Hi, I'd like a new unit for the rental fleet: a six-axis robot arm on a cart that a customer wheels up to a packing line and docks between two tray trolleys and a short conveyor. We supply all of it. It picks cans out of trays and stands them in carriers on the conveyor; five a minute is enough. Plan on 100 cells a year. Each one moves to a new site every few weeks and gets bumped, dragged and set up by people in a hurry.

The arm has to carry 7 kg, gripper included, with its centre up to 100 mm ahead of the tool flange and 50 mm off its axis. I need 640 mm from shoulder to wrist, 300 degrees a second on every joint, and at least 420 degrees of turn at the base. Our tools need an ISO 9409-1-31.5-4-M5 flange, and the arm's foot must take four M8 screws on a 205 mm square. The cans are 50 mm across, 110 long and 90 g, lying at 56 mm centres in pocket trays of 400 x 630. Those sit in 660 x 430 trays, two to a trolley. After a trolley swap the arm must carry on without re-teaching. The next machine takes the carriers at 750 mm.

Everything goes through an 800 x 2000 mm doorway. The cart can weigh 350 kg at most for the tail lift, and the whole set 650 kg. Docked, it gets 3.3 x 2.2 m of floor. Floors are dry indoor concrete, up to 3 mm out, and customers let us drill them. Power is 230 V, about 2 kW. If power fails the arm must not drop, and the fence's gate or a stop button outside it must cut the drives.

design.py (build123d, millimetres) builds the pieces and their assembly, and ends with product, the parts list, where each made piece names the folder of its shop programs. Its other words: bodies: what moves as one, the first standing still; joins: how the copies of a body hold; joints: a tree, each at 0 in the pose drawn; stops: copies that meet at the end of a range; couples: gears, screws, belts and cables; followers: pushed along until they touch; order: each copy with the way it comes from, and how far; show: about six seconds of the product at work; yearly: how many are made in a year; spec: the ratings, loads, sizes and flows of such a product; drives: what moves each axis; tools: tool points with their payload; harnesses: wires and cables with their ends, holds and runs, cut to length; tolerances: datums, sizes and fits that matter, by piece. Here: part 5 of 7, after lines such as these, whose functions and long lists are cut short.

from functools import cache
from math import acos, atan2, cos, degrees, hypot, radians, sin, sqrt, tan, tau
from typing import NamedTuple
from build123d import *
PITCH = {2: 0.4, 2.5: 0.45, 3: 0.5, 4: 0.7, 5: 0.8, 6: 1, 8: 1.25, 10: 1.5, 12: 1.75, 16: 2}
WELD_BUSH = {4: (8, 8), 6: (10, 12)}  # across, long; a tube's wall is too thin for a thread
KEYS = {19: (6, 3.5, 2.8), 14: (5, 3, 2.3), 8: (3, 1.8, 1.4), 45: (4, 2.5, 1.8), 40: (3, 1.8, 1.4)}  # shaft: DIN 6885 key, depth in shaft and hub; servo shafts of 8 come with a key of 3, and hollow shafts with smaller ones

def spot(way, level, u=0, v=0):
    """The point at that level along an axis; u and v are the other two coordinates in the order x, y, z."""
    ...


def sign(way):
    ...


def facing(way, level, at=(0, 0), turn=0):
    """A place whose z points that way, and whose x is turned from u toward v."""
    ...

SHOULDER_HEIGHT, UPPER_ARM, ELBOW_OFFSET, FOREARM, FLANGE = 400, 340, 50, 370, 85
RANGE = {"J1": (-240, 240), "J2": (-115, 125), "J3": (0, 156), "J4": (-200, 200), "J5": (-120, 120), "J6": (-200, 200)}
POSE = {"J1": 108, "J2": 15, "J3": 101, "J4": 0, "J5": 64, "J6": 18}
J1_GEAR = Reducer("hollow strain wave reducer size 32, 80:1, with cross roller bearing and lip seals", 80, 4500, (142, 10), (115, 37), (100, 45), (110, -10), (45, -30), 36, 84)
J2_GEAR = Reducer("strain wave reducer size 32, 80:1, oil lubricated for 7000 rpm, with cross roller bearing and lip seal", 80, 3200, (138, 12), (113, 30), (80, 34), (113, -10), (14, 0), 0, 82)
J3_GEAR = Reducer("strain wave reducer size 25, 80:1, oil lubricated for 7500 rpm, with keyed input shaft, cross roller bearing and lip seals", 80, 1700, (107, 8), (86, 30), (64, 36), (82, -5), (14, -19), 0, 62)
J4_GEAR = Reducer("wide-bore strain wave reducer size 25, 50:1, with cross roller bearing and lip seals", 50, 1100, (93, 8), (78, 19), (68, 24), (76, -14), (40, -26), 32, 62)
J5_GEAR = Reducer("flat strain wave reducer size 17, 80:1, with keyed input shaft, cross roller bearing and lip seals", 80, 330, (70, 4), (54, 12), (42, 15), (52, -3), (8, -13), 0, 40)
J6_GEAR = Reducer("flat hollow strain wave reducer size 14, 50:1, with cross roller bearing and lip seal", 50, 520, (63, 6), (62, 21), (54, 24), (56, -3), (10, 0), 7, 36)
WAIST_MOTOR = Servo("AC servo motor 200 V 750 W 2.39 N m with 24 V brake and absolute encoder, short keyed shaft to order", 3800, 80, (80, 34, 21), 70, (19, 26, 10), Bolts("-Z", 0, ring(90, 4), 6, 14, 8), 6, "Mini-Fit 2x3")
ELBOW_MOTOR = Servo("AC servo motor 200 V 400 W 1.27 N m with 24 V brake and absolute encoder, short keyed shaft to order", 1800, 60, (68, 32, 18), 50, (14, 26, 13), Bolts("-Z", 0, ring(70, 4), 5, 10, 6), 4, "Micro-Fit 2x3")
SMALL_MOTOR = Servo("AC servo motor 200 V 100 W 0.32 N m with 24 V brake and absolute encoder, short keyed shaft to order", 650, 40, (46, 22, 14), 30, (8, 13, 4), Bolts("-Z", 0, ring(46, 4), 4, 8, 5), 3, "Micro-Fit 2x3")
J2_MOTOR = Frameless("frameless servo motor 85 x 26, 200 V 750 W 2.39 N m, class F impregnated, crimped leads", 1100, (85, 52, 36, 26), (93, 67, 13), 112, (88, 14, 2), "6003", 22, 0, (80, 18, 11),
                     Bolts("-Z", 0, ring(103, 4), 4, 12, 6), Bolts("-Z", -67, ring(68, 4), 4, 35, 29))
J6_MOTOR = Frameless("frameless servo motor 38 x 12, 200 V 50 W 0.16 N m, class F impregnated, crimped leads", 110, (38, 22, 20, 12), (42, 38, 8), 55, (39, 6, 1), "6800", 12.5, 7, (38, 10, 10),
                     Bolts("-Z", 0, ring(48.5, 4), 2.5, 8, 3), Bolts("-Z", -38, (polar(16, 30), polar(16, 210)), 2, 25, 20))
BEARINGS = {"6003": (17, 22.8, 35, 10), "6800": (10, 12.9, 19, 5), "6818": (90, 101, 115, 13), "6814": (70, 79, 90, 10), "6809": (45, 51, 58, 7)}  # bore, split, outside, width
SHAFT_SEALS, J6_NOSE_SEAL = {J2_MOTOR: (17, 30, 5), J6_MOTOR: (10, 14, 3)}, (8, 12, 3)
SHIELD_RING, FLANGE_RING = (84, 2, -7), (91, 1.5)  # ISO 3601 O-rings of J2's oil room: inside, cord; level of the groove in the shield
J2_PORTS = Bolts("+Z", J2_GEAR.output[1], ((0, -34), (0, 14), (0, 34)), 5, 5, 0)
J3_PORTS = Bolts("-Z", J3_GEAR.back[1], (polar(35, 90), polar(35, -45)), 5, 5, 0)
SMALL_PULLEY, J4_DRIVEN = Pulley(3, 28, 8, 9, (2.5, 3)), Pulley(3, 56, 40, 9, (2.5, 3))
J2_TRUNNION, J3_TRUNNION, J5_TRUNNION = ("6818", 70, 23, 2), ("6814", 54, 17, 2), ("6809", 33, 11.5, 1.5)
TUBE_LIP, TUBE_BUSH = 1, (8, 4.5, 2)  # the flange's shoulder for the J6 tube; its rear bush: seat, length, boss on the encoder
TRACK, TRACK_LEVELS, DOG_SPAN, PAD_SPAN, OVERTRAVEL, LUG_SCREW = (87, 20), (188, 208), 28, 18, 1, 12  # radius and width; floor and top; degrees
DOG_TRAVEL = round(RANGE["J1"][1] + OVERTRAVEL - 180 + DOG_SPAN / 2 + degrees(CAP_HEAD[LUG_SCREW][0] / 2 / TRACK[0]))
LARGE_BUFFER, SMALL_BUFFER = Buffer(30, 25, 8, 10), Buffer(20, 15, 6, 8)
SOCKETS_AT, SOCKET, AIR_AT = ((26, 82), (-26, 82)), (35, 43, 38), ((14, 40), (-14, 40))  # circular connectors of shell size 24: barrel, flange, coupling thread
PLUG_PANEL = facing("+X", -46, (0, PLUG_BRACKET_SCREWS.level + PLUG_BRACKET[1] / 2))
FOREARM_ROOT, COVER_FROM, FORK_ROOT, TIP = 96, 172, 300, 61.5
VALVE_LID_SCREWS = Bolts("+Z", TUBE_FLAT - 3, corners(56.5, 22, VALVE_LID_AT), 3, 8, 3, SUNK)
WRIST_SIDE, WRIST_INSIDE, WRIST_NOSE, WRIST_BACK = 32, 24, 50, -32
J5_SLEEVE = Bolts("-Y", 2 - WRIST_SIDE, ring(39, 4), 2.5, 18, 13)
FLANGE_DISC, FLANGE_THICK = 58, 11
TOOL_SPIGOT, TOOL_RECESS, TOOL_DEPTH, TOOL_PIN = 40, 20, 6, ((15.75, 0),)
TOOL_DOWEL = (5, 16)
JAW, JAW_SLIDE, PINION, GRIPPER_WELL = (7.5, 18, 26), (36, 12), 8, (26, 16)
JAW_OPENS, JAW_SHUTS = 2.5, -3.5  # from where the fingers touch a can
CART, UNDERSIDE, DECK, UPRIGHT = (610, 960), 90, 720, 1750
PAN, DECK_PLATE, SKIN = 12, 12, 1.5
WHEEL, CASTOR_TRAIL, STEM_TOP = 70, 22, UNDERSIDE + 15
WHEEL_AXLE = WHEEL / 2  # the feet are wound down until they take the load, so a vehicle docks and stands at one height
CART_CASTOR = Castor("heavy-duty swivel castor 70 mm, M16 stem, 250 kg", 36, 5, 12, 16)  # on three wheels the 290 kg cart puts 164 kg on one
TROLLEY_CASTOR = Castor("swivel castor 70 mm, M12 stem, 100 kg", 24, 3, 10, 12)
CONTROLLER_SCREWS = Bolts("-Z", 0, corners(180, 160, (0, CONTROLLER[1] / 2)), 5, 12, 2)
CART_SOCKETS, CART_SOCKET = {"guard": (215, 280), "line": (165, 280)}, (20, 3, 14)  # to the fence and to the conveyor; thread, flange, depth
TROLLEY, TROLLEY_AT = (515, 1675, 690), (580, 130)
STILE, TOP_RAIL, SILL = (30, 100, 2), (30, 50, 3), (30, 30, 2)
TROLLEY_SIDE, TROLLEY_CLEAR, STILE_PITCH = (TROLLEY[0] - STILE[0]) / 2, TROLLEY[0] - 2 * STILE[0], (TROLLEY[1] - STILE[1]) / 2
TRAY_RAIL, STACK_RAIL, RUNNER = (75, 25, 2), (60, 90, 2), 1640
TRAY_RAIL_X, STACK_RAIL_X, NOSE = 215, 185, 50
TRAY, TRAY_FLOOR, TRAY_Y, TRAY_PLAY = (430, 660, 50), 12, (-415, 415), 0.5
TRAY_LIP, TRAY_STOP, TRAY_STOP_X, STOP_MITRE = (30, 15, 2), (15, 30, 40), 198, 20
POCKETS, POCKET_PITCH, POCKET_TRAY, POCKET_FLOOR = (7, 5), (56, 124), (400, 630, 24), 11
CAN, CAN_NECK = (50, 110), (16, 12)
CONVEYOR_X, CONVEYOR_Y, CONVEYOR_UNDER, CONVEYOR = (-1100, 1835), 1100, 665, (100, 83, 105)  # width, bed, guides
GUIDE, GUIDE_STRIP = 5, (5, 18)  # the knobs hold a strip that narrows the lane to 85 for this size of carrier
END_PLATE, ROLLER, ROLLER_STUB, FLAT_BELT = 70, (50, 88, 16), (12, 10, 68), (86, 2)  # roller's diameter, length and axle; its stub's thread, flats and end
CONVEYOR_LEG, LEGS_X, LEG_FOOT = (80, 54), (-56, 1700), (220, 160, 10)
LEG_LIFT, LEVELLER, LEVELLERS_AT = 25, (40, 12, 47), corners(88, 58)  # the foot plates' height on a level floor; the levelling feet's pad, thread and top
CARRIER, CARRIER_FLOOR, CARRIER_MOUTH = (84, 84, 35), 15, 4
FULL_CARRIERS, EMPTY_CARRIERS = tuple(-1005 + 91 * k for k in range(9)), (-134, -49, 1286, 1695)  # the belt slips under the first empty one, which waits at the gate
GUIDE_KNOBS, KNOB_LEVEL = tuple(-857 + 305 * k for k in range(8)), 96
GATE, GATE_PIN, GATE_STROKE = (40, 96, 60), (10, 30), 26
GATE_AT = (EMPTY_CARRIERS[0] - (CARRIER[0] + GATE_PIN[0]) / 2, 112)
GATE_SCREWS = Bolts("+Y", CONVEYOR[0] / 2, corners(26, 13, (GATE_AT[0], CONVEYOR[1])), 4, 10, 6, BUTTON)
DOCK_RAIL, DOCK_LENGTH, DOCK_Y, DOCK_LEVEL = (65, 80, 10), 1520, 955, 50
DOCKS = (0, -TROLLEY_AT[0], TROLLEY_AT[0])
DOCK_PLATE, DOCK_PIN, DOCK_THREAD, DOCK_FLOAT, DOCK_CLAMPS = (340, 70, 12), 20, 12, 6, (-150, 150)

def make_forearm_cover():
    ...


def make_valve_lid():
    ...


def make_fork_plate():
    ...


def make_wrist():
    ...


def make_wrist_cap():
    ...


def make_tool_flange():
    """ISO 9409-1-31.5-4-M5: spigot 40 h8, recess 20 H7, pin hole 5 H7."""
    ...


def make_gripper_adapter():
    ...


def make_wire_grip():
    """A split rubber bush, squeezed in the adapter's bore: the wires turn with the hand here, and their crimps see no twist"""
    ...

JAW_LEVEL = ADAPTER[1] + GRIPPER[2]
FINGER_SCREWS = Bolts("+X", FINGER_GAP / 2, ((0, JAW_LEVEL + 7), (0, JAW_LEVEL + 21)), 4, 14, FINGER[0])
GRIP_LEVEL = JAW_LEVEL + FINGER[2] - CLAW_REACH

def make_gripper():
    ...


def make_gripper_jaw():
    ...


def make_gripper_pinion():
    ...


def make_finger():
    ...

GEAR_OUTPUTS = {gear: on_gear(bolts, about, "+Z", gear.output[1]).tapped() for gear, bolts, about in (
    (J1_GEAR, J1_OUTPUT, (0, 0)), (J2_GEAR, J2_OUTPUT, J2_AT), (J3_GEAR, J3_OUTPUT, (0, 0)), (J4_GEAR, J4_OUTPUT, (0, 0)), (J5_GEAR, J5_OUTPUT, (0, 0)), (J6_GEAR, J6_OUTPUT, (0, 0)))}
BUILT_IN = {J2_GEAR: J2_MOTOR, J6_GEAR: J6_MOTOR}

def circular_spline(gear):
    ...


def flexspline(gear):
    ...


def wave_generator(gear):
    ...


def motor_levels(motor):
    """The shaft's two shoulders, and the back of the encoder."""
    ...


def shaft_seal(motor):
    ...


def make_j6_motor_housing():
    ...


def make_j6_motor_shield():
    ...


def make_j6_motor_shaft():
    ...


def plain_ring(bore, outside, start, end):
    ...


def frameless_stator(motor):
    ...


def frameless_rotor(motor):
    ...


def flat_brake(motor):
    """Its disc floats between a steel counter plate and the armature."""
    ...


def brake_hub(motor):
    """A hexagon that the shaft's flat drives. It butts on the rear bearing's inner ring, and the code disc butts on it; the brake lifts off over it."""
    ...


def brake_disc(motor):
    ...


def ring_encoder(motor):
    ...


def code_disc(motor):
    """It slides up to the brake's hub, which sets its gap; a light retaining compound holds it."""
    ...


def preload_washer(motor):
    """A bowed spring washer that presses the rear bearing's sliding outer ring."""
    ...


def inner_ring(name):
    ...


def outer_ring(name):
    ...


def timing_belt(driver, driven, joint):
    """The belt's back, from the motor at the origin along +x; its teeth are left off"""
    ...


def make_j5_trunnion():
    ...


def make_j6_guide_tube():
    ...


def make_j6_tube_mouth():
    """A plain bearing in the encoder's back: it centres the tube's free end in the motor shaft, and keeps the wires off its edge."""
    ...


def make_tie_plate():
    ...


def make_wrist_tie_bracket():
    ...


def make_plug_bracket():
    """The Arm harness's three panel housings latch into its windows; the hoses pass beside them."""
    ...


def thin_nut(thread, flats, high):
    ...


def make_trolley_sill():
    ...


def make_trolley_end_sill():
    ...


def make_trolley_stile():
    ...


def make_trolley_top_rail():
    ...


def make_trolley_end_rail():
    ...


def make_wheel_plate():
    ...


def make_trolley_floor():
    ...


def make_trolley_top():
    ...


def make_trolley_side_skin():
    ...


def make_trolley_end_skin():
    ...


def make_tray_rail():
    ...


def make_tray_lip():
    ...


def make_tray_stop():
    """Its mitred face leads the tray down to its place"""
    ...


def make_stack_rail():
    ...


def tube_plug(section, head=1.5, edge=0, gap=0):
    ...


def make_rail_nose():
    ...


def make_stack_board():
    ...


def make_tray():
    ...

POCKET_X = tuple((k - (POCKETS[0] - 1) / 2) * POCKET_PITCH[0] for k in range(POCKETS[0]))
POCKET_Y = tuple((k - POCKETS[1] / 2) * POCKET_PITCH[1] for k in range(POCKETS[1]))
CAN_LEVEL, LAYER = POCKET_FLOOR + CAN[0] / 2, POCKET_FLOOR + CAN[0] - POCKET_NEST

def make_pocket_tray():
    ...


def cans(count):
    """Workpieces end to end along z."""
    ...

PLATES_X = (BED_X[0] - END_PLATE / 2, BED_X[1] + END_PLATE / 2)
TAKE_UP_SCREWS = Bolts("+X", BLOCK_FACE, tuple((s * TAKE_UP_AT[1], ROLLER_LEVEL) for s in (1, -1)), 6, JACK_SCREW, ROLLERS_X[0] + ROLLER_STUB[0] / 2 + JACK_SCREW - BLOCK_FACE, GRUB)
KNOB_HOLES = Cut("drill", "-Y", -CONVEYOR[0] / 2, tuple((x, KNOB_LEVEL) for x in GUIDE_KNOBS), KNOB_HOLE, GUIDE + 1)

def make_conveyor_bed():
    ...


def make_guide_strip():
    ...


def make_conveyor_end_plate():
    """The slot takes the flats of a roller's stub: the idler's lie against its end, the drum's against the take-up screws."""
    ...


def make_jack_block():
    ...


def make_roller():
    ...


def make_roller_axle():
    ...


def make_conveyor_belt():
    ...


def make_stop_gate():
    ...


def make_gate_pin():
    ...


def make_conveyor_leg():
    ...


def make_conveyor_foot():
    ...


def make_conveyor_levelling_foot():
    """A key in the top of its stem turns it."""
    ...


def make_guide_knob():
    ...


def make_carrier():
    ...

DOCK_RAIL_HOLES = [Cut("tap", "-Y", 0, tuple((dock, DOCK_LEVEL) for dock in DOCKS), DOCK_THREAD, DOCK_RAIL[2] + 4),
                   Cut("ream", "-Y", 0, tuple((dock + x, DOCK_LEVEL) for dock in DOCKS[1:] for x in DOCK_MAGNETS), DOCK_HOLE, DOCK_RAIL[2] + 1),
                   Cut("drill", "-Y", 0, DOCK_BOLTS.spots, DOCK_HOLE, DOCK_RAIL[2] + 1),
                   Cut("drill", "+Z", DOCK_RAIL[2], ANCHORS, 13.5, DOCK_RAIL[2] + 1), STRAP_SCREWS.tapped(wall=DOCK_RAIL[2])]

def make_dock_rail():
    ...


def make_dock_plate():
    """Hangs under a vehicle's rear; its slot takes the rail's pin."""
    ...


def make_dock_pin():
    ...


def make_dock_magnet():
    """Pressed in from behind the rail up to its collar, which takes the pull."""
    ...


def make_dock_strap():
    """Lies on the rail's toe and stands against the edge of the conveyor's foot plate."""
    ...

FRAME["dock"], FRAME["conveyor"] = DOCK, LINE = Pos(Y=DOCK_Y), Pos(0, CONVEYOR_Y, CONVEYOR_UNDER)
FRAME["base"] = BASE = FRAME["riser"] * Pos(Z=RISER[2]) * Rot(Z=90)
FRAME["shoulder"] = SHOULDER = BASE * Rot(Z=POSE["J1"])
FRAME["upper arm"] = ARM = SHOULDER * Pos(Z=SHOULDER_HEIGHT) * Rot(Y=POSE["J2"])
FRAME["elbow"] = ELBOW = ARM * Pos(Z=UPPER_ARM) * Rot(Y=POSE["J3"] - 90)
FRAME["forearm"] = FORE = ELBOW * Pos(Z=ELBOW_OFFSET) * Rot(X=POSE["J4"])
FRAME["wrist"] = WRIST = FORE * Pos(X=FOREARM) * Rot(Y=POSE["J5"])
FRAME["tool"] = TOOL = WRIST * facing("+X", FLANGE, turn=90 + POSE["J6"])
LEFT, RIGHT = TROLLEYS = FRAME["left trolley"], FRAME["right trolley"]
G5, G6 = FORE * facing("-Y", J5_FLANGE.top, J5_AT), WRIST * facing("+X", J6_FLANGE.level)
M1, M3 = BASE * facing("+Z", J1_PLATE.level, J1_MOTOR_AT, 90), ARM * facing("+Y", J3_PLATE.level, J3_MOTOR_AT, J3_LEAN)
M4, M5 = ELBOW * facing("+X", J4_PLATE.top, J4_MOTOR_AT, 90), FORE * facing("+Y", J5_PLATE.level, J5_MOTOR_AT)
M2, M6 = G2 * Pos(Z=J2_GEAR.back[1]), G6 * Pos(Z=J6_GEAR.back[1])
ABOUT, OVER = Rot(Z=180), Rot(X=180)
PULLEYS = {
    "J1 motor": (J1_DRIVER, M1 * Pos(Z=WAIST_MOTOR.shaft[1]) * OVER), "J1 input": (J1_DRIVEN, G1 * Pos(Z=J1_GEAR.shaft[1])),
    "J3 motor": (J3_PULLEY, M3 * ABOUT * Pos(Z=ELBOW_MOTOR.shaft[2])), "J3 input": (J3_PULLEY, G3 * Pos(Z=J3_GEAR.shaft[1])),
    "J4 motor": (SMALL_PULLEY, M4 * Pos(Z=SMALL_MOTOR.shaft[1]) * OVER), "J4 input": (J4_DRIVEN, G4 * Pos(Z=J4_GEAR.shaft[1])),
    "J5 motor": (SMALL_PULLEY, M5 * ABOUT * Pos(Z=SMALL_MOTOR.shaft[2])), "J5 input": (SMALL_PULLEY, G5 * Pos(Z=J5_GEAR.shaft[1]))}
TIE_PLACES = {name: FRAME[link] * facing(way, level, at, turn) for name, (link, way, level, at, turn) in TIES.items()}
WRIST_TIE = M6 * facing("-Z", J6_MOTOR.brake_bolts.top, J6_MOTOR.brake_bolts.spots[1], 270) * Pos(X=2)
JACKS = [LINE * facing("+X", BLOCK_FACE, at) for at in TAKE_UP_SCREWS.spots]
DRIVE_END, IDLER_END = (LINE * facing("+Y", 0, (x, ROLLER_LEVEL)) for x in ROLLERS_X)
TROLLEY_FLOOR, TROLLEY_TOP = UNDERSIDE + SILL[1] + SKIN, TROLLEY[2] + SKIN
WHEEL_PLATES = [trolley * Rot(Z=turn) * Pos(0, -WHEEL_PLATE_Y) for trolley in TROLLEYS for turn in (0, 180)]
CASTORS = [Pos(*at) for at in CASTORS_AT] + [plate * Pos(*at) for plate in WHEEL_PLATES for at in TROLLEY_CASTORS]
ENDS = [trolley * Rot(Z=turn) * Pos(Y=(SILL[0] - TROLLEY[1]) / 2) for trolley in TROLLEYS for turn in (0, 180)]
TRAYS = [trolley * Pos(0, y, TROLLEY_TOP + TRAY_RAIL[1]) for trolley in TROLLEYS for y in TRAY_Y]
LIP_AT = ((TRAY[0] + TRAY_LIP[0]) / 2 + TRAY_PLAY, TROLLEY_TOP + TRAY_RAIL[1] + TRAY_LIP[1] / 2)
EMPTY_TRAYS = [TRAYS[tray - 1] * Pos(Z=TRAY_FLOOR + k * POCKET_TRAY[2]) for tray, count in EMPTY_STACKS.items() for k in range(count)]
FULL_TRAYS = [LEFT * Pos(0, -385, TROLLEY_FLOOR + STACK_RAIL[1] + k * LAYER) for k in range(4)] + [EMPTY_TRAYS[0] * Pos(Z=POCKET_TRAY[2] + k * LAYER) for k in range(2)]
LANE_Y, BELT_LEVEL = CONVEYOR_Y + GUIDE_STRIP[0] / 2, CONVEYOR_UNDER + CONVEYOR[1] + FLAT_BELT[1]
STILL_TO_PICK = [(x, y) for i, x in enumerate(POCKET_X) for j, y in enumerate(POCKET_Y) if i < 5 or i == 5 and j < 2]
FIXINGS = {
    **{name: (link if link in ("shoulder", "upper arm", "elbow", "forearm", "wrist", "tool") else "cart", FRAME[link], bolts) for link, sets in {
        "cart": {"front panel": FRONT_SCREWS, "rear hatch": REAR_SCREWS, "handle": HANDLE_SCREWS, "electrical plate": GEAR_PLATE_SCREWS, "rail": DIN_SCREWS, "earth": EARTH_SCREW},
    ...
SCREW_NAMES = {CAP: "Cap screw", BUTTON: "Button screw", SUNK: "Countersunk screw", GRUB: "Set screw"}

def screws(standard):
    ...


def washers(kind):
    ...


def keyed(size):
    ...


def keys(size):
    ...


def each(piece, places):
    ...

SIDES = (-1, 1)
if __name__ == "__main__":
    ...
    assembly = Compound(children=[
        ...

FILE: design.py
        *each(make_forearm_cover(), [FORE, FORE * OVER]),  # Forearm cover
        FORE * Pos(Z=VALVE_LID_SCREWS.level) * make_valve_lid(),  # Valve lid-1
        FORE * facing("+X", FORK_ROOT) * make_fork_plate(),  # Fork plate-1
        G5 * circular_spline(J5_GEAR),  # J5 circular spline-1
        G5 * Rot(Z=-POSE["J5"]) * flexspline(J5_GEAR),  # J5 flexspline-1
        G5 * wave_generator(J5_GEAR),  # J5 wave generator-1
        M5 * timing_belt(SMALL_PULLEY, SMALL_PULLEY, "J5"),  # J5 belt-1
        WRIST * facing("-Y", J5_SLEEVE.level) * make_j5_trunnion(),  # J5 trunnion-1
        WRIST * facing("+Y", J5_SLEEVE.level - J5_TRUNNION[2]) * inner_ring("6809"),  # J5 bearing inner-1
        WRIST * facing("+Y", J5_SLEEVE.level - J5_TRUNNION[2]) * outer_ring("6809"),  # J5 bearing outer-1

        WRIST * make_wrist(),  # Wrist-1
        WRIST * make_wrist_cap(),  # Wrist cap-1
        G6 * circular_spline(J6_GEAR),  # J6 circular spline-1
        TOOL * Pos(Z=WRIST_NOSE - FLANGE) * flexspline(J6_GEAR),  # J6 flexspline-1
        G6 * Pos(Z=J6_GEAR.flange[1] + 0.5) * plain_ring(*J6_NOSE_SEAL[:2], 0, J6_NOSE_SEAL[2]),  # J6 output seal-1
        G6 * wave_generator(J6_GEAR),  # J6 wave generator-1
        M6 * make_j6_motor_housing(),  # J6 motor housing-1
        M6 * make_j6_motor_shield(),  # J6 motor shield-1
        M6 * preload_washer(J6_MOTOR),  # J6 spring washer-1
        M6 * make_j6_motor_shaft(),  # J6 motor shaft-1
        M6 * frameless_stator(J6_MOTOR),  # J6 stator-1
        M6 * frameless_rotor(J6_MOTOR),  # J6 rotor-1
        *each(inner_ring("6800"), [M6 * facing(way, z) for way, z in zip(("+Z", "-Z"), motor_levels(J6_MOTOR))]),  # J6 rotor bearing inner
        *each(outer_ring("6800"), [M6 * facing(way, z) for way, z in zip(("+Z", "-Z"), motor_levels(J6_MOTOR))]),  # J6 rotor bearing outer
        M6 * shaft_seal(J6_MOTOR),  # J6 shaft seal-1
        M6 * flat_brake(J6_MOTOR),  # J6 brake-1
        M6 * brake_hub(J6_MOTOR),  # J6 brake hub-1
        M6 * brake_disc(J6_MOTOR),  # J6 brake disc-1
        M6 * ring_encoder(J6_MOTOR),  # J6 encoder-1
        M6 * code_disc(J6_MOTOR),  # J6 code disc-1
        *each(make_tie_plate(), TIE_PLACES.values()),  # Tie plate
        WRIST_TIE * make_wrist_tie_bracket(),  # Wrist tie bracket-1
        ELBOW * PLUG_PANEL * make_plug_bracket(),  # Plug bracket-1

        TOOL * make_tool_flange(),  # Tool flange-1
        TOOL * Pos(Z=-TOOL_DEPTH - TUBE_LIP) * make_j6_guide_tube(),  # J6 guide tube-1
        M6 * Pos(Z=motor_levels(J6_MOTOR)[2] - TUBE_BUSH[2]) * make_j6_tube_mouth(),  # J6 tube mouth-1
        TOOL * Pos(*TOOL_PIN[0], -FLANGE_THICK) * plain_ring(0, TOOL_DOWEL[0], 0, TOOL_DOWEL[1]),  # Dowel-1
        TOOL * make_gripper_adapter(),  # Gripper adapter-1
        TOOL * make_wire_grip(),  # Wire grip-1
        TOOL * make_gripper(),  # Gripper-1
        TOOL * make_gripper_pinion(),  # Gripper pinion-1
        *each(make_gripper_jaw(), [TOOL, TOOL * ABOUT]),  # Gripper jaw
        *each(make_finger(), [TOOL, TOOL * ABOUT]),  # Finger

        *each(make_trolley_sill(), [t * facing("+Y", SILL[0] - TROLLEY[1] / 2, (s * TROLLEY_SIDE, UNDERSIDE + SILL[1] / 2)) for t in TROLLEYS for s in SIDES]),  # Trolley sill
        *each(make_trolley_end_sill(), [end * facing("+X", -TROLLEY[0] / 2, (0, UNDERSIDE + SILL[1] / 2)) for end in ENDS]),  # Trolley end sill
        *each(make_trolley_stile(), [t * Pos(s * TROLLEY_SIDE, k * STILE_PITCH, UNDERSIDE + SILL[1]) for t in TROLLEYS for s in SIDES for k in (-1, 0, 1)]),  # Trolley stile
        *each(make_trolley_top_rail(), [t * facing("+Y", SILL[0] - TROLLEY[1] / 2, (s * TROLLEY_SIDE, TROLLEY[2] - TOP_RAIL[1] / 2)) for t in TROLLEYS for s in SIDES]),  # Trolley top rail
        *each(make_trolley_end_rail(), [end * facing("+X", -TROLLEY[0] / 2, (0, TROLLEY[2] - TOP_RAIL[1] / 2)) for end in ENDS]),  # Trolley end rail

        *each(tube_plug(SILL), [end * facing(way, -sign(way) * TROLLEY[0] / 2, (0, UNDERSIDE + SILL[1] / 2)) for end in ENDS[:2] for way in ("+X", "-X")]),  # Sill plug
        *each(tube_plug(TOP_RAIL), [end * facing(way, -sign(way) * TROLLEY[0] / 2, (0, TROLLEY[2] - TOP_RAIL[1] / 2)) for end in ENDS[:2] for way in ("+X", "-X")]),  # Rail plug
        *each(make_wheel_plate(), [plate * Pos(Z=UNDERSIDE) for plate in WHEEL_PLATES]),  # Wheel plate
        *each(make_trolley_floor(), [t * Pos(Z=TROLLEY_FLOOR - SKIN) for t in TROLLEYS]),  # Trolley floor
        *each(make_trolley_top(), [t * Pos(Z=TROLLEY[2]) for t in TROLLEYS]),  # Trolley top
        *each(make_trolley_side_skin(), [RIGHT * facing(way, sign(way) * TROLLEY[0] / 2, (0, (TROLLEY[2] + UNDERSIDE) / 2)) for way in ("-X", "+X")]),  # Trolley side skin
        *each(make_trolley_end_skin(), [RIGHT * facing(way, sign(way) * TROLLEY[1] / 2, (0, (TROLLEY[2] - TOP_RAIL[1] + UNDERSIDE) / 2)) for way in ("-Y", "+Y")]),  # Trolley end skin
        *each(make_tray_rail(), [t * facing("+Y", -RUNNER / 2, (s * TRAY_RAIL_X, TROLLEY_TOP + TRAY_RAIL[1] / 2)) for t in TROLLEYS for s in SIDES]),  # Tray rail
        *each(make_tray_lip(), [t * facing("+Y", -RUNNER / 2, (s * LIP_AT[0], LIP_AT[1])) for t in TROLLEYS for s in SIDES]),  # Tray lip
        *each(tube_plug(TRAY_LIP), [t * facing(way, -sign(way) * RUNNER / 2, (s * LIP_AT[0], LIP_AT[1])) for t in TROLLEYS for s in SIDES for way in ("+Y", "-Y")]),  # Tray lip plug
        *each(make_tray_stop(), [tray * facing(way, sign(way) * TRAY[1] / 2, (s * TRAY_STOP_X, TRAY_STOP[0] / 2), 90) for pair in (TRAYS[:2], TRAYS[2:]) for s in SIDES for tray in pair for way in ("+Y", "-Y")]),  # Tray stop
        *each(make_stack_rail(), [LEFT * facing("+Y", NOSE - RUNNER / 2, (s * STACK_RAIL_X, TROLLEY_FLOOR + STACK_RAIL[1] / 2)) for s in SIDES]),  # Stack rail
        *each(make_rail_nose(), [LEFT * facing("+Y", NOSE - RUNNER / 2, (s * STACK_RAIL_X, TROLLEY_FLOOR + STACK_RAIL[1] / 2), 180) for s in SIDES]),  # Rail nose
        *each(tube_plug(TRAY_RAIL), [t * facing(way, -sign(way) * RUNNER / 2, (s * TRAY_RAIL_X, TROLLEY_TOP + TRAY_RAIL[1] / 2)) for t in TROLLEYS for s in SIDES for way in ("+Y", "-Y")]),  # Tray rail plug
        *each(tube_plug(STACK_RAIL), [LEFT * facing("-Y", RUNNER / 2, (s * STACK_RAIL_X, TROLLEY_FLOOR + STACK_RAIL[1] / 2)) for s in SIDES]),  # Stack rail plug
        LEFT * Pos(0, 320, TROLLEY_FLOOR + STACK_RAIL[1]) * make_stack_board(),  # Stack board-1
        *each(make_tray(), TRAYS),  # Tray
        *each(make_pocket_tray(), EMPTY_TRAYS + FULL_TRAYS),  # Pocket tray
        *each(cans(POCKETS[1]), [tray * facing("+Y", POCKET_Y[0], (x, CAN_LEVEL)) for tray in FULL_TRAYS[:-1] for x in POCKET_X]),  # Can row
        *each(cans(1), [FULL_TRAYS[-1] * facing("+Y", y, (x, CAN_LEVEL)) for x, y in STILL_TO_PICK]),  # Violet can
        *each(cans(1), [Pos(x, LANE_Y, BELT_LEVEL + CARRIER_FLOOR) for x in FULL_CARRIERS] + [TOOL * facing("+Y", -CAN[1] / 2, (0, GRIP_LEVEL))]),  # Can
        LINE * make_conveyor_bed(),  # Conveyor bed-1
        LINE * Pos(0, GUIDE + (GUIDE_STRIP[0] - CONVEYOR[0]) / 2, KNOB_LEVEL) * make_guide_strip(),  # Guide strip-1
        *each(make_conveyor_end_plate(), [LINE * Pos(X=x) * Rot(Z=turn) * facing("-Y", y) for x, turn in zip(PLATES_X, (180, 0)) for y in (CONVEYOR[0] / 2, GUIDE - CONVEYOR[0] / 2)]),  # Conveyor end plate
        *each(make_jack_block(), JACKS),  # Jack block
        *each(thin_nut(TAKE_UP_SCREWS.size, 10, 5.2), JACKS),  # Jack lock nut
        DRIVE_END * make_roller(),  # Drive roller-1
        DRIVE_END * make_roller_axle(),  # Drive axle-1
        IDLER_END * make_roller(),  # Idler roller-1
        IDLER_END * make_roller_axle(),  # Idler axle-1
        *each(thin_nut(ROLLER_STUB[0], 18, 6), [end * facing(way, sign(way) * CONVEYOR[0] / 2) for end in (DRIVE_END, IDLER_END) for way in ("+Z", "-Z")]),  # Roller nut
        LINE * make_conveyor_belt(),  # Conveyor belt-1
        LINE * make_stop_gate(),  # Stop gate-1
        LINE * make_gate_pin(),  # Gate pin-1
        *each(make_conveyor_leg(), [Pos(x, CONVEYOR_Y, LEG_LIFT + LEG_FOOT[2]) for x in LEGS_X]),  # Conveyor leg
        *each(make_conveyor_foot(), [Pos(x, CONVEYOR_Y, LEG_LIFT) for x in LEGS_X]),  # Conveyor foot
        *each(make_conveyor_levelling_foot(), [Pos(x + u, CONVEYOR_Y + v) for x in LEGS_X for u, v in LEVELLERS_AT]),  # Conveyor levelling foot
        *each(thin_nut(LEVELLER[1], 18, 6), [Pos(x + u, CONVEYOR_Y + v, LEG_LIFT + LEG_FOOT[2]) for x in LEGS_X for u, v in LEVELLERS_AT]),  # Conveyor lock nut
        *each(make_guide_knob(), [LINE * facing("-Y", KNOB_HOLES.level, at) for at in KNOB_HOLES.spots]),  # Guide knob
        *each(make_carrier(), [Pos(x, LANE_Y, BELT_LEVEL) for x in FULL_CARRIERS + EMPTY_CARRIERS]),  # Carrier
        DOCK * make_dock_rail(),  # Dock rail-1
        *each(make_dock_plate(), [DOCK * facing("-Y", 0, (x, 0)) for x in DOCKS]),  # Dock plate
        *each(make_dock_pin(), [DOCK * facing("-Y", 0, at) for at in DOCK_RAIL_HOLES[0].spots]),  # Dock pin
        *each(make_dock_magnet(), [DOCK * facing("+Y", DOCK_RAIL[2], at) for at in DOCK_RAIL_HOLES[1].spots]),  # Dock magnet
        DOCK * make_dock_strap(),  # Dock strap-1

        *keys(3),  # Key 3
        *keys(4),  # Key 4
        *keys(5),  # Key 5
        *keys(6),  # Key 6
        *washers("Washer M3"),  # Washer M3
        *washers("Washer M4"),  # Washer M4
        *washers("Washer M5"),  # Washer M5
        *washers("Wide washer M12"),  # Wide washer M12
        *washers("Toothed lock washer M4"),  # Toothed lock washer M4
        *washers("Toothed lock washer M5"),  # Toothed lock washer M5
        *screws("ISO10642 M3x8"),  # Countersunk screw M3x8
        *screws("ISO4026 M2.5x3"),  # Set screw M2.5x3
        *screws("ISO4026 M3x3"),  # Set screw M3x3
        *screws("ISO4026 M4x4"),  # Set screw M4x4
        *screws("ISO4026 M6x40"),  # Set screw M6x40
        *screws("ISO4762 M2x25"),  # Cap screw M2x25
        *screws("ISO4762 M2.5x8"),  # Cap screw M2.5x8
        *screws("ISO4762 M2.5x10"),  # Cap screw M2.5x10
        *screws("ISO4762 M2.5x18"),  # Cap screw M2.5x18
        *screws("ISO4762 M3x8"),  # Cap screw M3x8
        *screws("ISO4762 M3x10"),  # Cap screw M3x10
        *screws("ISO4762 M3x12"),  # Cap screw M3x12
        *screws("ISO4762 M3x16"),  # Cap screw M3x16
        *screws("ISO4762 M3x25"),  # Cap screw M3x25
        *screws("ISO4762 M4x8"),  # Cap screw M4x8
        *screws("ISO4762 M4x12"),  # Cap screw M4x12
        *screws("ISO4762 M4x14"),  # Cap screw M4x14
        *screws("ISO4762 M4x16"),  # Cap screw M4x16
        *screws("ISO4762 M4x25"),  # Cap screw M4x25
        *screws("ISO4762 M4x30"),  # Cap screw M4x30
        *screws("ISO4762 M4x35"),  # Cap screw M4x35
        *screws("ISO4762 M5x10"),  # Cap screw M5x10
        *screws("ISO4762 M5x12"),  # Cap screw M5x12
        *screws("ISO4762 M5x16"),  # Cap screw M5x16
        *screws("ISO4762 M5x20"),  # Cap screw M5x20
        *screws("ISO4762 M6x12"),  # Cap screw M6x12
        *screws("ISO4762 M6x14"),  # Cap screw M6x14
        *screws("ISO4762 M6x16"),  # Cap screw M6x16
        *screws("ISO4762 M6x20"),  # Cap screw M6x20
        *screws("ISO4762 M6x35"),  # Cap screw M6x35
        *screws("ISO4762 M8x14"),  # Cap screw M8x14
        *screws("ISO4762 M8x20"),  # Cap screw M8x20
        *screws("ISO4762 M8x25"),  # Cap screw M8x25
        *screws("ISO4762 M8x30"),  # Cap screw M8x30
        *screws("ISO4762 M10x25"),  # Cap screw M10x25
        *screws("ISO4762 M12x20"),  # Cap screw M12x20
        *screws("ISO4762 M12x30"),  # Cap screw M12x30
        *screws("ISO7380 M3x6"),  # Button screw M3x6
        *screws("ISO7380 M3x8"),  # Button screw M3x8
        *screws("ISO7380 M4x8"),  # Button screw M4x8
        *screws("ISO7380 M4x10"),  # Button screw M4x10
    ])


# ---------------------------------------------------------------- pieces

def some(piece, *numbers):
    return [f"{piece}-{n}" for n in numbers]


def run_of(piece, last, first=1):
    return some(piece, *range(first, last + 1))


def screw_name(bolts):
    return f"{SCREW_NAMES[bolts.head]} M{bolts.size}x{bolts.length}"


def screw_copies(name):
    bolts, earlier = FIXINGS[name][2], list(FIXINGS.values())[:list(FIXINGS).index(name)]
    before = sum(len(other.spots) for _, _, other in earlier if other.standard == bolts.standard)
    return run_of(screw_name(bolts), before + len(bolts.spots), before + 1)


def washer_copies(name):
    bolts, earlier = FIXINGS[name][2], list(FIXINGS.values())[:list(FIXINGS).index(name)]
    before = sum(len(other.spots) for _, _, other in earlier if other.washer == bolts.washer)
    return run_of(bolts.washer, before + len(bolts.spots), before + 1) if bolts.washer else []


def key_copy(name):
    size = KEYS[PULLEYS[name][0].bore][0]
    return f"Key {size}-{keyed(size).index(name) + 1}"


def made(material, finish, *names):
    return {name: {"folder": name.lower().replace(" ", "_"), "material": material, "finish": finish} for name in names}


def bought(what, material, finish, grams, *cuts, **more):
    threads = [{"male": False, "d": cut.size, "pitch": PITCH[cut.size], "from": list(spot(cut.way, cut.level, *at)), "to": list(spot(cut.way, cut.level - sign(cut.way) * cut.depth, *at))} for cut in cuts for at in cut.spots]
    return {"bought": what, "material": material, "finish": finish, "grams": round(grams, 1), **({"threads": threads} if threads else {}), **more}


def thread(male, d, pitch, start, end):
    return [{"male": male, "d": d, "pitch": pitch, "from": [0, 0, start], "to": [0, 0, end]}]


GEARS = dict(zip(RANGE, (J1_GEAR, J2_GEAR, J3_GEAR, J4_GEAR, J5_GEAR, J6_GEAR)))
IVORY, GREY, PALE, DARK, STEEL, ALLOY = "#e9e7e0 paint", "#bfc0be paint", "#dddcd6 paint", "#6a6a69 paint", "alloy steel 42CrMo4", "aluminium 6061-T6"
GRIPPER_UNIT = "electric parallel gripper, servo actuator 24 V 0.5 A 140 N, 6 mm a jaw, rack and pinion, holding brake"
CONTROLLER_UNIT, TOUCH_UNIT = "robot controller 230 V 2 kVA, mains switch and filter, six servo stages, fused brake, hand and conveyor outputs, two-channel stop and guard circuits", "touch panel 10.4 inch 24 V 16 W"
DRUM_UNIT, IDLER_UNIT = "crowned drum motor 50 x 88, geared, 24 V 20 W, 0.25 m/s, flatted M12 stubs", "crowned idler roller 50 x 88 with sealed bearings, flatted M12 stubs"
GATE_UNIT = "electric stop gate, solenoid actuator 24 V 10 W, 26 mm stroke, spring return, carrier sensor"
PIECES = {
    **made("cast iron", IVORY, "Base"), **made("aluminium A356", IVORY, "Shoulder", "Upper arm", "Elbow", "Forearm", "Wrist"),
    **made("PA12", IVORY, "Motor lid", "Motor cover", "Connector box", "Battery lid", "Saddle cover", "Shoulder cover", "Arm cover left", "Arm cover right", "Elbow hood", "Forearm cover", "Wrist cap"),
    **made("aluminium 5052-H32", IVORY, "Valve lid", "Arm hatch"), **made("aluminium 5052-H32", "black paint", "Fork plate"),
    **made("mild steel S235", "zinc steel", "J1 motor plate", "J3 motor plate", "Small motor plate"),
    **made("steel DC01", "zinc steel", "Tie plate", "Wrist tie bracket", "Plug bracket", "Connector plate", "Electrical plate"),
    **made(ALLOY, "aluminium", "J1 motor pulley", "J1 input pulley", "J3 pulley", "J4 input pulley", "Small pulley", "J2 motor housing", "J2 motor shield", "J6 motor housing", "J6 motor shield"),
    **made(ALLOY, "#e01fd0 paint", "Gripper adapter"), **made("steel C45", "#e01fd0 paint", "Finger"), **made("FR4", "green plastic", "Encoder board", "Hand board"),
    **made("steel C45", "steel", "J2 hub", "J2 trunnion", "J3 trunnion", "J5 trunnion", "J2 motor shaft", "J6 motor shaft", "Tool flange", "Stop dog"), **made("rubber NBR", "black rubber", "Stop pad"),
    **made("acetal (POM)", "white plastic", "J1 guide tube", "J4 guide tube", "J6 tube mouth"), **made("stainless steel 304", "stainless steel", "J6 guide tube"),
    **made("mild steel S235", GREY, "Floor pan", "Post left", "Post right", "Top bar", "Rear leg", "Side rail", "Cross beam", "Front rail", "Deck", "Dock plate"),
    **made("steel DC01", GREY, "Bay liner", "Side skin", "Rear skin", "Rear hatch", "Front panel"), **made("mild steel S235", "#2e2e2e paint", "Riser", "Brace"),
    **made("steel DC01", "#f2f2f0 paint", "Panel box", "Panel back"), **made("mild steel S235", "#f2f2f0 paint", "Panel spacer"),
    **made("stainless steel 304", "stainless steel", "Cart handle", "Trolley handle"),
    **made("mild steel S235", PALE, "Trolley sill", "Trolley end sill", "Trolley stile", "Trolley top rail", "Trolley end rail", "Wheel plate"),
    **made("steel DC01", PALE, "Trolley floor", "Trolley top", "Trolley side skin", "Trolley end skin"), **made("mild steel S235", DARK, "Tray rail", "Tray lip", "Tray stop", "Stack rail", "Dock rail", "Dock strap"),
    **made("PA12", "#8a8a8a plastic", "Rail nose"), **made("acetal (POM)", "#0a6e0a plastic", "Stack board"), **made("acetal (POM)", "white plastic", "Carrier"),
    **made("aluminium 6063-T6", "#85878a paint", "Conveyor bed", "Conveyor leg", "Jack block"), **made("aluminium 5052-H32", "#85878a paint", "Conveyor foot", "Conveyor end plate"), **made("aluminium 6063-T6", "aluminium", "Guide strip"),
    **{screw_name(bolts): {"bought": bolts.standard, "finish": "zinc steel"} for _, _, bolts in FIXINGS.values()},
    **{f"Washer M{size}": {"bought": f"ISO7089 M{size}"} for size in (3, 4, 5)},
    **{name: bought(f"toothed lock washer DIN 6797 M{size}", "spring steel", "zinc steel", 0.2) for name, size in (("Toothed lock washer M4", 4), ("Toothed lock washer M5", 5), ("Earth lock washer", 4))},
    **{f"Weld bush M{size}": bought(f"weld-in threaded bush M{size}, {d} x {long}", "mild steel S235", GREY, size - 1, threads=thread(False, size, PITCH[size], 0, -long)) for size, (d, long) in WELD_BUSH.items()},
    **{name: bought(what, "rubber CR", "black rubber", grams) for name, what, grams in (
        ("Post grommet", "grommet for a 25 hole in a 3 wall", 2), ("Panel grommet", "grommet for a 25 hole in a 4.5 wall", 3), ("Deck grommet", "grommet strip for a 12 edge", 15))},
    "Clinch nut": {"bought": "CLINCH M4"}, "Earth stud": {"bought": "STUD M4x10"}, "Earth nut": {"bought": "ISO4032 M4"}, "Jack lock nut": {"bought": "ISO4032 M6"},
    "Dowel": {"bought": "ISO2338 5x16"}, "Riser dowel": {"bought": "ISO2338 8x40"}, "Roller nut": {"bought": "ISO4035 M12"}, "Conveyor lock nut": {"bought": "ISO4035 M12"}, "Threaded insert": {"bought": "INSERT M3x5"}, "Foot lock nut": {"bought": "ISO4035 M16"},
    **{f"J2 {name} O-ring": bought(f"O-ring {size[0]} x {size[1]}", "rubber FKM", "black rubber", grams) for name, size, grams in (("shield", SHIELD_RING, 1.6), ("flange", FLANGE_RING, 1))},
    **{name: bought(what + " M5 with sealing ring", "brass C360", "brass", grams, threads=thread(True, 5, PITCH[5], 0, -J2_PORTS.length))
       for name, what, grams in (("Oil plug", "screw plug", 2), ("Vent plug", "0.1 bar relief plug", 3))},
    "J2 shaft seal": bought("radial shaft seal 17x30x5", "rubber FKM", "black rubber", 5), "J6 shaft seal": bought("radial shaft seal 10x14x3", "rubber NBR", "black rubber", 0.5),
    "J6 output seal": bought(J6_GEAR.name, "rubber NBR", "black rubber", 0.4), "J2 circlip": bought("internal circlip DIN 472 35 x 1.5", "spring steel", "blackened steel", 3.5, flexible=True),
    **{f"Key {size}": bought(f"parallel key DIN 6885 A {size}x{size}x{long}", "steel C45", "steel", grams) for size, long, grams in ((3, 8, 0.5), (4, 14, 1.7), (5, 12, 2.1), (6, 14, 3.6))},
    **{f"{joint} buffer": bought(f"urethane buffer {b.diameter} x {b.height}, 95 Shore A, M{b.thread} stud", "TPU", "dark grey plastic", grams, threads=thread(True, b.thread, PITCH[b.thread], 0, -b.stud))
       for joint, b, grams in (("J2", LARGE_BUFFER, 35), ("J3", SMALL_BUFFER, 11))},
    "J3 stop pad": bought("urethane stop pad 38 x 15 x 6 on a steel back, 95 Shore A", "TPU", "dark grey plastic", 11),
    "Wire grip": bought("split cable grommet for a 14 bore", "rubber CR", "black rubber", 1.5), "Board spacer": bought("nylon spacer 6 x 3.2 x 3", "PA6", "white plastic", 0.1),
    **{f"{joint} belt": bought("timing belt HTD " + size, "rubber CR", "black rubber", grams) for joint, size, grams in (("J1", "435-5M-12", 26), ("J3", "480-5M-10", 19), ("J4", "249-3M-6", 4), ("J5", "324-3M-6", 5))},
    "Gripper": bought(GRIPPER_UNIT, ALLOY, "#e01fd0 paint", 460), "Gripper jaw": bought(GRIPPER_UNIT, STEEL, "#e01fd0 paint", 25, FINGER_SCREWS.tapped()._replace(depth=JAW[0])),
    "Gripper pinion": bought(GRIPPER_UNIT, STEEL, "steel", 60),
    "Panel socket": bought("square-flange circular receptacle, shell size 24, 48 contacts, 500 V 13 A", ALLOY, "grey paint", 40, threads=thread(True, SOCKET[2], 1.5, 3, 15)),
    "Crimp insert": bought("crimp insert, shell size 24, 48 contacts of size 16, 500 V 13 A", "PBT-GF30 V0", "dark grey plastic", 25),
    "Cable plug": bought("angled circular plug with coupling ring, shell size 24, 48 contacts, 500 V 13 A", ALLOY, "grey paint", 140, threads=thread(False, SOCKET[2], 1.5, 6, 15)),
    "Air bulkhead": bought("push-in bulkhead union 6 mm, M12x1", "brass C360", "chrome", 14, threads=thread(True, 12, 1, 0, -12)),
    "Bulkhead nut": bought("lock nut M12x1", "brass C360", "chrome", 3, threads=thread(False, 12, 1, 0, 4)),
    "Levelling foot": bought("levelling foot 50 mm, M16", "mild steel S235", "zinc steel", 330, threads=thread(True, 16, 2, 24, STEM_TOP)),
    "Conveyor levelling foot": bought("levelling foot 40 mm, M12, with hexagon socket", "mild steel S235", "zinc steel", 120, threads=thread(True, LEVELLER[1], PITCH[LEVELLER[1]], 12, LEVELLER[2])),
    **{f"{name} fork": bought(castor.name, "mild steel S235", "zinc steel", grams, threads=thread(True, castor.stem, PITCH[castor.stem], UNDERSIDE, STEM_TOP))
       for name, castor, grams in (("Cart castor", CART_CASTOR, 620), ("Castor", TROLLEY_CASTOR, 330))},
    "Cart castor wheel": bought(CART_CASTOR.name, "PA6", "dark grey plastic", 190), "Castor wheel": bought(TROLLEY_CASTOR.name, "PA6", "dark grey plastic", 110),
    "Controller": bought(CONTROLLER_UNIT, "steel DC01", "#111111 paint", 15700, CONTROLLER_SCREWS.tapped()),
    "Controller panel": bought(CONTROLLER_UNIT, "ABS", "#b4b4b4 plastic", 250), "Controller stop button": bought(CONTROLLER_UNIT, "PA6", "#d81414 plastic", 50),
    "Touch panel": bought(TOUCH_UNIT, "PC-ABS", "#454545 plastic", 1900), "Touch screen": bought(TOUCH_UNIT, "PET", "#dcdcdc plastic", 100),
    "Stop button": bought("emergency stop button 22 mm, two NC contacts, 24 V 1 A", "PA6", "#d81414 plastic", 45, threads=thread(True, 22, 1, 0, -22)),
    "Stop button nut": bought("ring nut M22x1", "PA6", "black plastic", 2, threads=thread(False, 22, 1, 0, 5)),
    "Pilot lamp": bought("LED pilot lamp 8 mm 24 V 0.3 W", "brass C360", "dark grey paint", 6, threads=thread(True, 8, 1, 0, -16)),
    "Pilot lamp nut": bought("lock nut M8x1", "brass C360", "chrome", 3, threads=thread(False, 8, 1, 0, 4)),
    "DIN rail": bought("DIN rail 35 x 7.5 x 200", "galvanised steel DX51D", "zinc steel", 70),
    "Breaker": bought("earth-leakage circuit breaker, two poles, 230 V 10 A 30 mA", "PA6 V0", "light grey plastic", 220),
    "Power supply": bought("DIN rail power supply, class II, 230 V to 24 V 60 W", "PC V0", "dark grey plastic", 260),
    **{f"{name} socket": bought(f"M12 panel socket, {poles} poles, 30 V 2 A", "brass C360", "chrome", 22, threads=thread(True, CART_SOCKET[0], 1.5, 0, -CART_SOCKET[2])) for name, poles in (("Guard", 8), ("Line", 5))},
    "Socket nut": bought("lock nut M20x1.5", "brass C360", "chrome", 6, threads=thread(False, CART_SOCKET[0], 1.5, 0, 4)),
    "Mains inlet": bought("snap-in mains inlet IEC C20, 250 V 16 A", "PA6 V0", "black plastic", 60),
    "Sill plug": bought("tube plug 30 x 30", "LDPE", "#dddcd6 plastic", 3), "Rail plug": bought("tube plug 30 x 50", "LDPE", "#dddcd6 plastic", 5),
    "Tray lip plug": bought("tube plug 30 x 15", "LDPE", "#6a6a69 plastic", 1.5), "Tray rail plug": bought("tube plug 75 x 25", "LDPE", "#6a6a69 plastic", 5), "Stack rail plug": bought("tube plug 60 x 90", "LDPE", "#6a6a69 plastic", 11),
    "Handle bracket": bought("end bracket for a 30 mm tubular handle", "PA6-GF30", "#303030 plastic", 85), "Tie mount": bought("self-adhesive cable tie mount 19 x 19", "PA6", "white plastic", 1.5),
    "Guide knob": bought("knob 18 mm with M6 stud", "PA6", "white plastic", 12, threads=thread(True, 6, 1, 0, -10)),
    "Dock pin": bought("tapered locating pin 20 g6, hardened, M12 stud", STEEL, "blackened steel", 65, threads=thread(True, DOCK_THREAD, 1.75, 0, -DOCK_RAIL[2])),
    "Dock magnet": bought("shielded pot magnet 20 with collar, 60 N", "mild steel S235", "zinc steel", 34), "Wide washer M12": bought("hardened clamping washer DIN 6340 M12", "steel C45", "zinc steel", 33),
    **{f"{end} roller": bought(unit, "mild steel S235", "zinc steel", 250) for end, unit in (("Drive", DRUM_UNIT), ("Idler", IDLER_UNIT))},
    **{f"{end} axle": bought(unit, STEEL, "zinc steel", grams, threads=[t for s in (1, -1) for t in thread(True, ROLLER_STUB[0], 1.75, s * (CONVEYOR[0] / 2 - GUIDE), s * ROLLER_STUB[2])])
       for end, unit, grams in (("Drive", DRUM_UNIT, 550), ("Idler", IDLER_UNIT, 200))},
    "Conveyor belt": bought("flat conveyor belt 86 x 2 x 5890, spliced in place", "TPU", "#8f9194 plastic", 1200),
    "Stop gate": bought(GATE_UNIT, ALLOY, "#2e2e2e paint", 480), "Gate pin": bought(GATE_UNIT, STEEL, "steel", 45),
    "Tray": bought("stacking tray 660 x 430", "PP", "#c9c43c plastic", 1300, prop=True), "Pocket tray": bought("pocket tray for 7 x 5 cans", "PS", "#eeeeea plastic", 300, prop=True),
    "Can": bought("workpiece, can 50 x 110", ALLOY, "#1a56b0 paint", 90, prop=True), "Violet can": bought("workpiece, violet can 50 x 110", ALLOY, "#4f4bd0 paint", 90, prop=True),
    "Can row": bought("workpieces, five cans end to end", ALLOY, "#1a56b0 paint", 450, prop=True)}
for joint, gear in GEARS.items():
    back_holes = [BUILT_IN[gear].bolts.on("-Z", gear.back[1]).tapped()] if gear in BUILT_IN else [J3_PORTS.tapped()] * (gear is J3_GEAR)
    front_holes = [GEAR_OUTPUTS[gear]] + [J2_PORTS.tapped()] * (gear is J2_GEAR)
    PIECES |= {f"{joint} circular spline": bought(gear.name, STEEL, "steel", 0.55 * gear.grams, *back_holes), f"{joint} flexspline": bought(gear.name, STEEL, "steel", 0.35 * gear.grams, *front_holes),
               f"{joint} wave generator": bought(gear.name, STEEL, "blackened steel", 0.1 * gear.grams)}
for size, motor in (("J1", WAIST_MOTOR), ("J3", ELBOW_MOTOR), ("Small", SMALL_MOTOR)):
    PIECES |= {f"{size} stator": bought(motor.name, STEEL, "black paint", 0.55 * motor.grams), f"{size} rotor": bought(motor.name, STEEL, "steel", 0.2 * motor.grams),
               f"{size} brake": bought(motor.name, STEEL, "dark grey paint", 0.2 * motor.grams), f"{size} encoder": bought(motor.name, "PBT-GF30", "black plastic", 0.05 * motor.grams)}
for joint, motor, holding, washer_grams in (("J2", J2_MOTOR, 5, 1), ("J6", J6_MOTOR, 0.42, 0.2)):
    brake_unit, encoder_unit = f"spring-applied flat brake 24 V {holding} N m", f"absolute multi-turn encoder kit {motor.brake[0]} mm, 5 V, 22 bit"
    PIECES |= {f"{joint} stator": bought(motor.name, STEEL, "copper", 0.7 * motor.grams), f"{joint} rotor": bought(motor.name, STEEL, "blackened steel", 0.3 * motor.grams),
               f"{joint} brake": bought(brake_unit, STEEL, "dark grey paint", 0.45 * motor.grams), **{f"{joint} brake {part}": bought(brake_unit, STEEL, "steel", 0.025 * motor.grams) for part in ("disc", "hub")},
               f"{joint} encoder": bought(encoder_unit, ALLOY, "black paint", 0.1 * motor.grams), f"{joint} code disc": bought(encoder_unit, STEEL, "steel", 0.01 * motor.grams),
               f"{joint} spring washer": bought(f"preload spring washer {BEARINGS[motor.bearing][2]} mm", "spring steel", "blackened steel", washer_grams, flexible=True),
               f"{joint} rotor bearing inner": {"bought": "BEARING " + motor.bearing}, f"{joint} rotor bearing outer": {"bought": "BEARING " + motor.bearing}}
for joint, size, grams in (("J2", "6818", 280), ("J3", "6814", 134), ("J5", "6809", 40)):
    PIECES |= {f"{joint} bearing {part}": bought(f"thin-section ball bearing {size}-2RS", "bearing steel 100Cr6", "steel", grams / 2) for part in ("inner", "outer")}

# ---------------------------------------------------------------- bodies, joints and drives

SERVOS = {"J1": ("J1", 1), "J3": ("J3", 1), "J4": ("Small", 1), "J5": ("Small", 2), "J2": ("J2", 1), "J6": ("J6", 1)}
BELTED = {"J1": ("J1 motor pulley-1", "J1 input pulley-1", "J1 motor plate-1"), "J3": ("J3 pulley-1", "J3 pulley-2", "J3 motor plate-1"),
          "J4": ("Small pulley-1", "J4 input pulley-1", "Small motor plate-1"), "J5": ("Small pulley-2", "Small pulley-3", "Small motor plate-2")}
OIL_PLUGS = {"J2": ["Vent plug-1", "Oil plug-1", "Oil plug-2"], "J3": ["Vent plug-2", "Oil plug-3"]}


def of_motor(joint, *parts):
    return [f"{SERVOS[joint][0]} {part}-{SERVOS[joint][1]}" for part in parts]


def of_joint(joint, *parts):
    return [f"{joint} {part}-1" for part in parts]


def fixed_parts(joint):
    """What of a drive stays with the link that carries it; a belt runs, but is counted with that link"""
    more = [BELTED[joint][2], f"{joint} belt-1"] if joint in BELTED else of_joint(joint, "motor housing", "motor shield", "spring washer", "shaft seal") + run_of(f"{joint} rotor bearing outer", 2)
    return of_motor(joint, "stator", "brake", "encoder") + of_joint(joint, "circular spline") + more


BODIES = {
    "cart": ["Floor pan-1", "Base-1", *fixed_parts("J1")],  # with all that is docked to it
    "shoulder": ["Shoulder-1", "Saddle cover-1", *run_of("Shoulder cover", 2), *of_joint("J1", "flexspline", "guide tube"), *of_joint("J2", "hub", "flexspline", "bearing outer"), "Tie plate-2", *run_of("J2 buffer", 2),
                 *OIL_PLUGS["J2"]],
    "upper arm": ["Upper arm-1", "Arm cover left-1", "Arm cover right-1", *fixed_parts("J2"), *fixed_parts("J3"), *of_joint("J2", "circlip", "trunnion", "bearing inner"), "J3 bearing outer-1",
                  *some("Tie plate", 3, 4), *of_joint("J3", "buffer", "stop pad"), "Arm hatch-1", *of_joint("J2", "shield O-ring", "flange O-ring"), *OIL_PLUGS["J3"]],
    "elbow": ["Elbow-1", "Elbow hood-1", *fixed_parts("J4"), *of_joint("J3", "flexspline", "trunnion", "bearing inner"), *some("Tie plate", 5, 8), "Plug bracket-1"],
    "forearm": ["Forearm-1", *run_of("Forearm cover", 2), "Valve lid-1", *some("Air bulkhead", 3, 4), *some("Bulkhead nut", 3, 4), "Fork plate-1", "Hand board-1", *run_of("Board spacer", 8, 5), *fixed_parts("J5"),
                *of_joint("J4", "flexspline", "guide tube"), "J5 bearing outer-1", *some("Tie plate", 6, 7)],
    "wrist": ["Wrist-1", "Wrist cap-1", "Wrist tie bracket-1", "J6 tube mouth-1", *fixed_parts("J6"), *of_joint("J5", "flexspline", "trunnion", "bearing inner")],
    "tool": ["Tool flange-1", *of_joint("J6", "flexspline", "output seal", "guide tube"), "Dowel-1", "Gripper adapter-1", "Wire grip-1", "Gripper-1",
             "Can-10"],
    "pinion": ["Gripper pinion-1"], "jaw 1": ["Gripper jaw-1", "Finger-1"], "jaw 2": ["Gripper jaw-2", "Finger-2"],
    "dog": ["Stop dog-1"], "drive roller": ["Drive roller-1"], "idler roller": ["Idler roller-1"], "gate": ["Gate pin-1"],
    **{f"{joint} motor": [*of_motor(joint, "rotor"), driver] for joint, (driver, _, _) in BELTED.items()},
    **{f"{joint} input": [f"{joint} wave generator-1", driven] for joint, (_, driven, _) in BELTED.items()},
    **{f"{joint} input": of_joint(joint, "wave generator", "motor shaft", "rotor", "brake hub", "brake disc", "code disc") + run_of(f"{joint} rotor bearing inner", 2) for joint in ("J2", "J6")}}
BODIES |= {f"wheel {n}": [wheel] for n, wheel in enumerate(run_of("Cart castor wheel", 4) + run_of("Castor wheel", 8), 1)}  # the castors' forks also swivel
for name, (body, _, _) in FIXINGS.items():
    BODIES[body] += screw_copies(name) + washer_copies(name)
for name in PULLEYS:
    BODIES[name] += [key_copy(name)]


def point(frame, x=0, y=0, z=0):
    return [round(c, 3) for c in (frame * Pos(x, y, z)).position]


def toward(frame, way):
    step = spot(way, sign(way)) if isinstance(way, str) else Vector(*way)
    return [round(c, 7) for c in (frame * Pos(step)).position - frame.position]


def hinge(name, on, moves, frame, way="+Z", **more):
    return {"name": name, "type": "hinge", "on": on, "moves": moves, "at": point(frame), "axis": toward(frame, way), **more}


# Parent, child, frame and axis; the link that carries the drive; rated and peak N m, degrees a second
AXES = {"J1": ("cart", "shoulder", SHOULDER, "+Z", "cart", 143, 395, 360), "J2": ("shoulder", "upper arm", ARM, "+Y", "upper arm", 150, 395, 401),
        "J3": ("upper arm", "elbow", ELBOW, "+Y", "upper arm", 76, 178, 450), "J4": ("elbow", "forearm", FORE, "+X", "elbow", 22, 47, 337),
        "J5": ("forearm", "wrist", WRIST, "+Y", "forearm", 19, 37, 450), "J6": ("wrist", "tool", TOOL, "+Z", "wrist", 6, 18, 720)}
# J1, J2 and J3 have buffers just past their ranges; the controller limits the wrist's axes, and keeps the arm off the upright.
# The arm may run only inside a fence, whose gate switch and outside stop button are to plug into the guard socket; all three are still to be designed
JOINTS, COUPLES, DRIVES = [], [], []

for joint, (parent, child, frame, way, carrier, rated, peak, speed) in AXES.items():
    JOINTS += [hinge(joint, parent, child, frame, way, range=[end - POSE[joint] for end in RANGE[joint]]), hinge(f"{joint} input", carrier, f"{joint} input", frame, way)]
    COUPLES += [{"follows": f"{joint} input", "drive": joint, "ratio": GEARS[joint].ratio * (1 if carrier == child else -1), "between": of_joint(joint, "wave generator", "flexspline"), "unit": True}]
    DRIVES += [{"joint": joint, "by": of_motor(joint, "stator", "rotor"), "rated": rated, "peak": peak, "speed": speed, "brake": True}]
    if joint in BELTED:
        motor_frame = {"J1": M1, "J3": M3, "J4": M4, "J5": M5}[joint]
        JOINTS += [hinge(f"{joint} motor", carrier, f"{joint} motor", motor_frame)]
        COUPLES += [{"follows": f"{joint} motor", "drive": f"{joint} input", "between": list(BELTED[joint][:2]), "belt": f"{joint} belt-1"}]
# The jaws shut to the end of their stroke only when the hand is empty.
JOINTS += [{"name": f"jaw {n}", "type": "slide", "on": "tool", "moves": f"jaw {n}", "at": point(TOOL, z=JAW_LEVEL), "axis": toward(TOOL, way), "range": [JAW_SHUTS, JAW_OPENS]} for n, way in ((1, "+X"), (2, "-X"))]
JOINTS += [hinge("pinion", "tool", "pinion", TOOL, "-Z"), *(hinge(f"wheel {n}", "cart", f"wheel {n}", castor * Pos(0, CASTOR_TRAIL, WHEEL_AXLE), "+X") for n, castor in enumerate(CASTORS, 1))]
COUPLES += [{"follows": "pinion", "drive": "jaw 1", "ratio": degrees(2 / PINION), "between": ["Gripper pinion-1", "Gripper jaw-1"], "unit": True},
            {"follows": "jaw 2", "drive": "pinion", "ratio": radians(PINION / 2), "between": ["Gripper jaw-2", "Gripper pinion-1"], "unit": True}]
DRIVES += [{"joint": "jaw 1", "by": ["Gripper-1", "Gripper pinion-1"], "rated": 70, "peak": 140, "speed": 40, "brake": True}]
JOINTS += [hinge("dog", "cart", "dog", BASE * Pos(Z=TRACK_LEVELS[0]), range=[-DOG_TRAVEL, DOG_TRAVEL])]
FOLLOWERS = [{"joint": "dog", "between": ["Stop dog-1", *screw_copies("J1 lug")], "pushed": True}]
STOPS = [{"joint": "dog", "at": end, "between": ["Stop dog-1", f"Stop pad-{n}"]} for n, end in ((1, DOG_TRAVEL), (2, -DOG_TRAVEL))]
JOINTS += [hinge("conveyor", "cart", "drive roller", DRIVE_END), hinge("idler", "cart", "idler roller", IDLER_END),
           {"name": "gate", "type": "slide", "on": "cart", "moves": "gate", "at": point(LINE, GATE_AT[0], GATE_SCREWS.level, GATE_AT[1]), "axis": [0, 1, 0], "range": [0, GATE_STROKE]}]
COUPLES += [{"follows": "idler", "drive": "conveyor", "between": ["Idler roller-1", "Drive roller-1"], "belt": "Conveyor belt-1"}]
DRIVES += [{"joint": "conveyor", "by": ["Drive axle-1", "Drive roller-1"], "rated": 1.2, "peak": 2.4, "speed": 570},
           {"joint": "gate", "by": ["Stop gate-1", "Gate pin-1"], "rated": 8, "peak": 15, "speed": 200}]


# ---------------------------------------------------------------- joins

def joined(how, host, *copies):
    return [[copy, host, how] for copy in copies]


JOINS = [
    *joined("weld", "Floor pan-1", "Post left-1", "Post right-1", *run_of("Rear leg", 2)),  # MAG fillets; the skins are plug welded
    *joined("weld", "Post left-1", "Top bar-1", "Brace-1", *run_of("Front rail", 2), *some("Side rail", 1, 3)),
    *joined("weld", "Post right-1", "Top bar-1", "Brace-2", *run_of("Front rail", 2), *some("Side rail", 2, 4)),
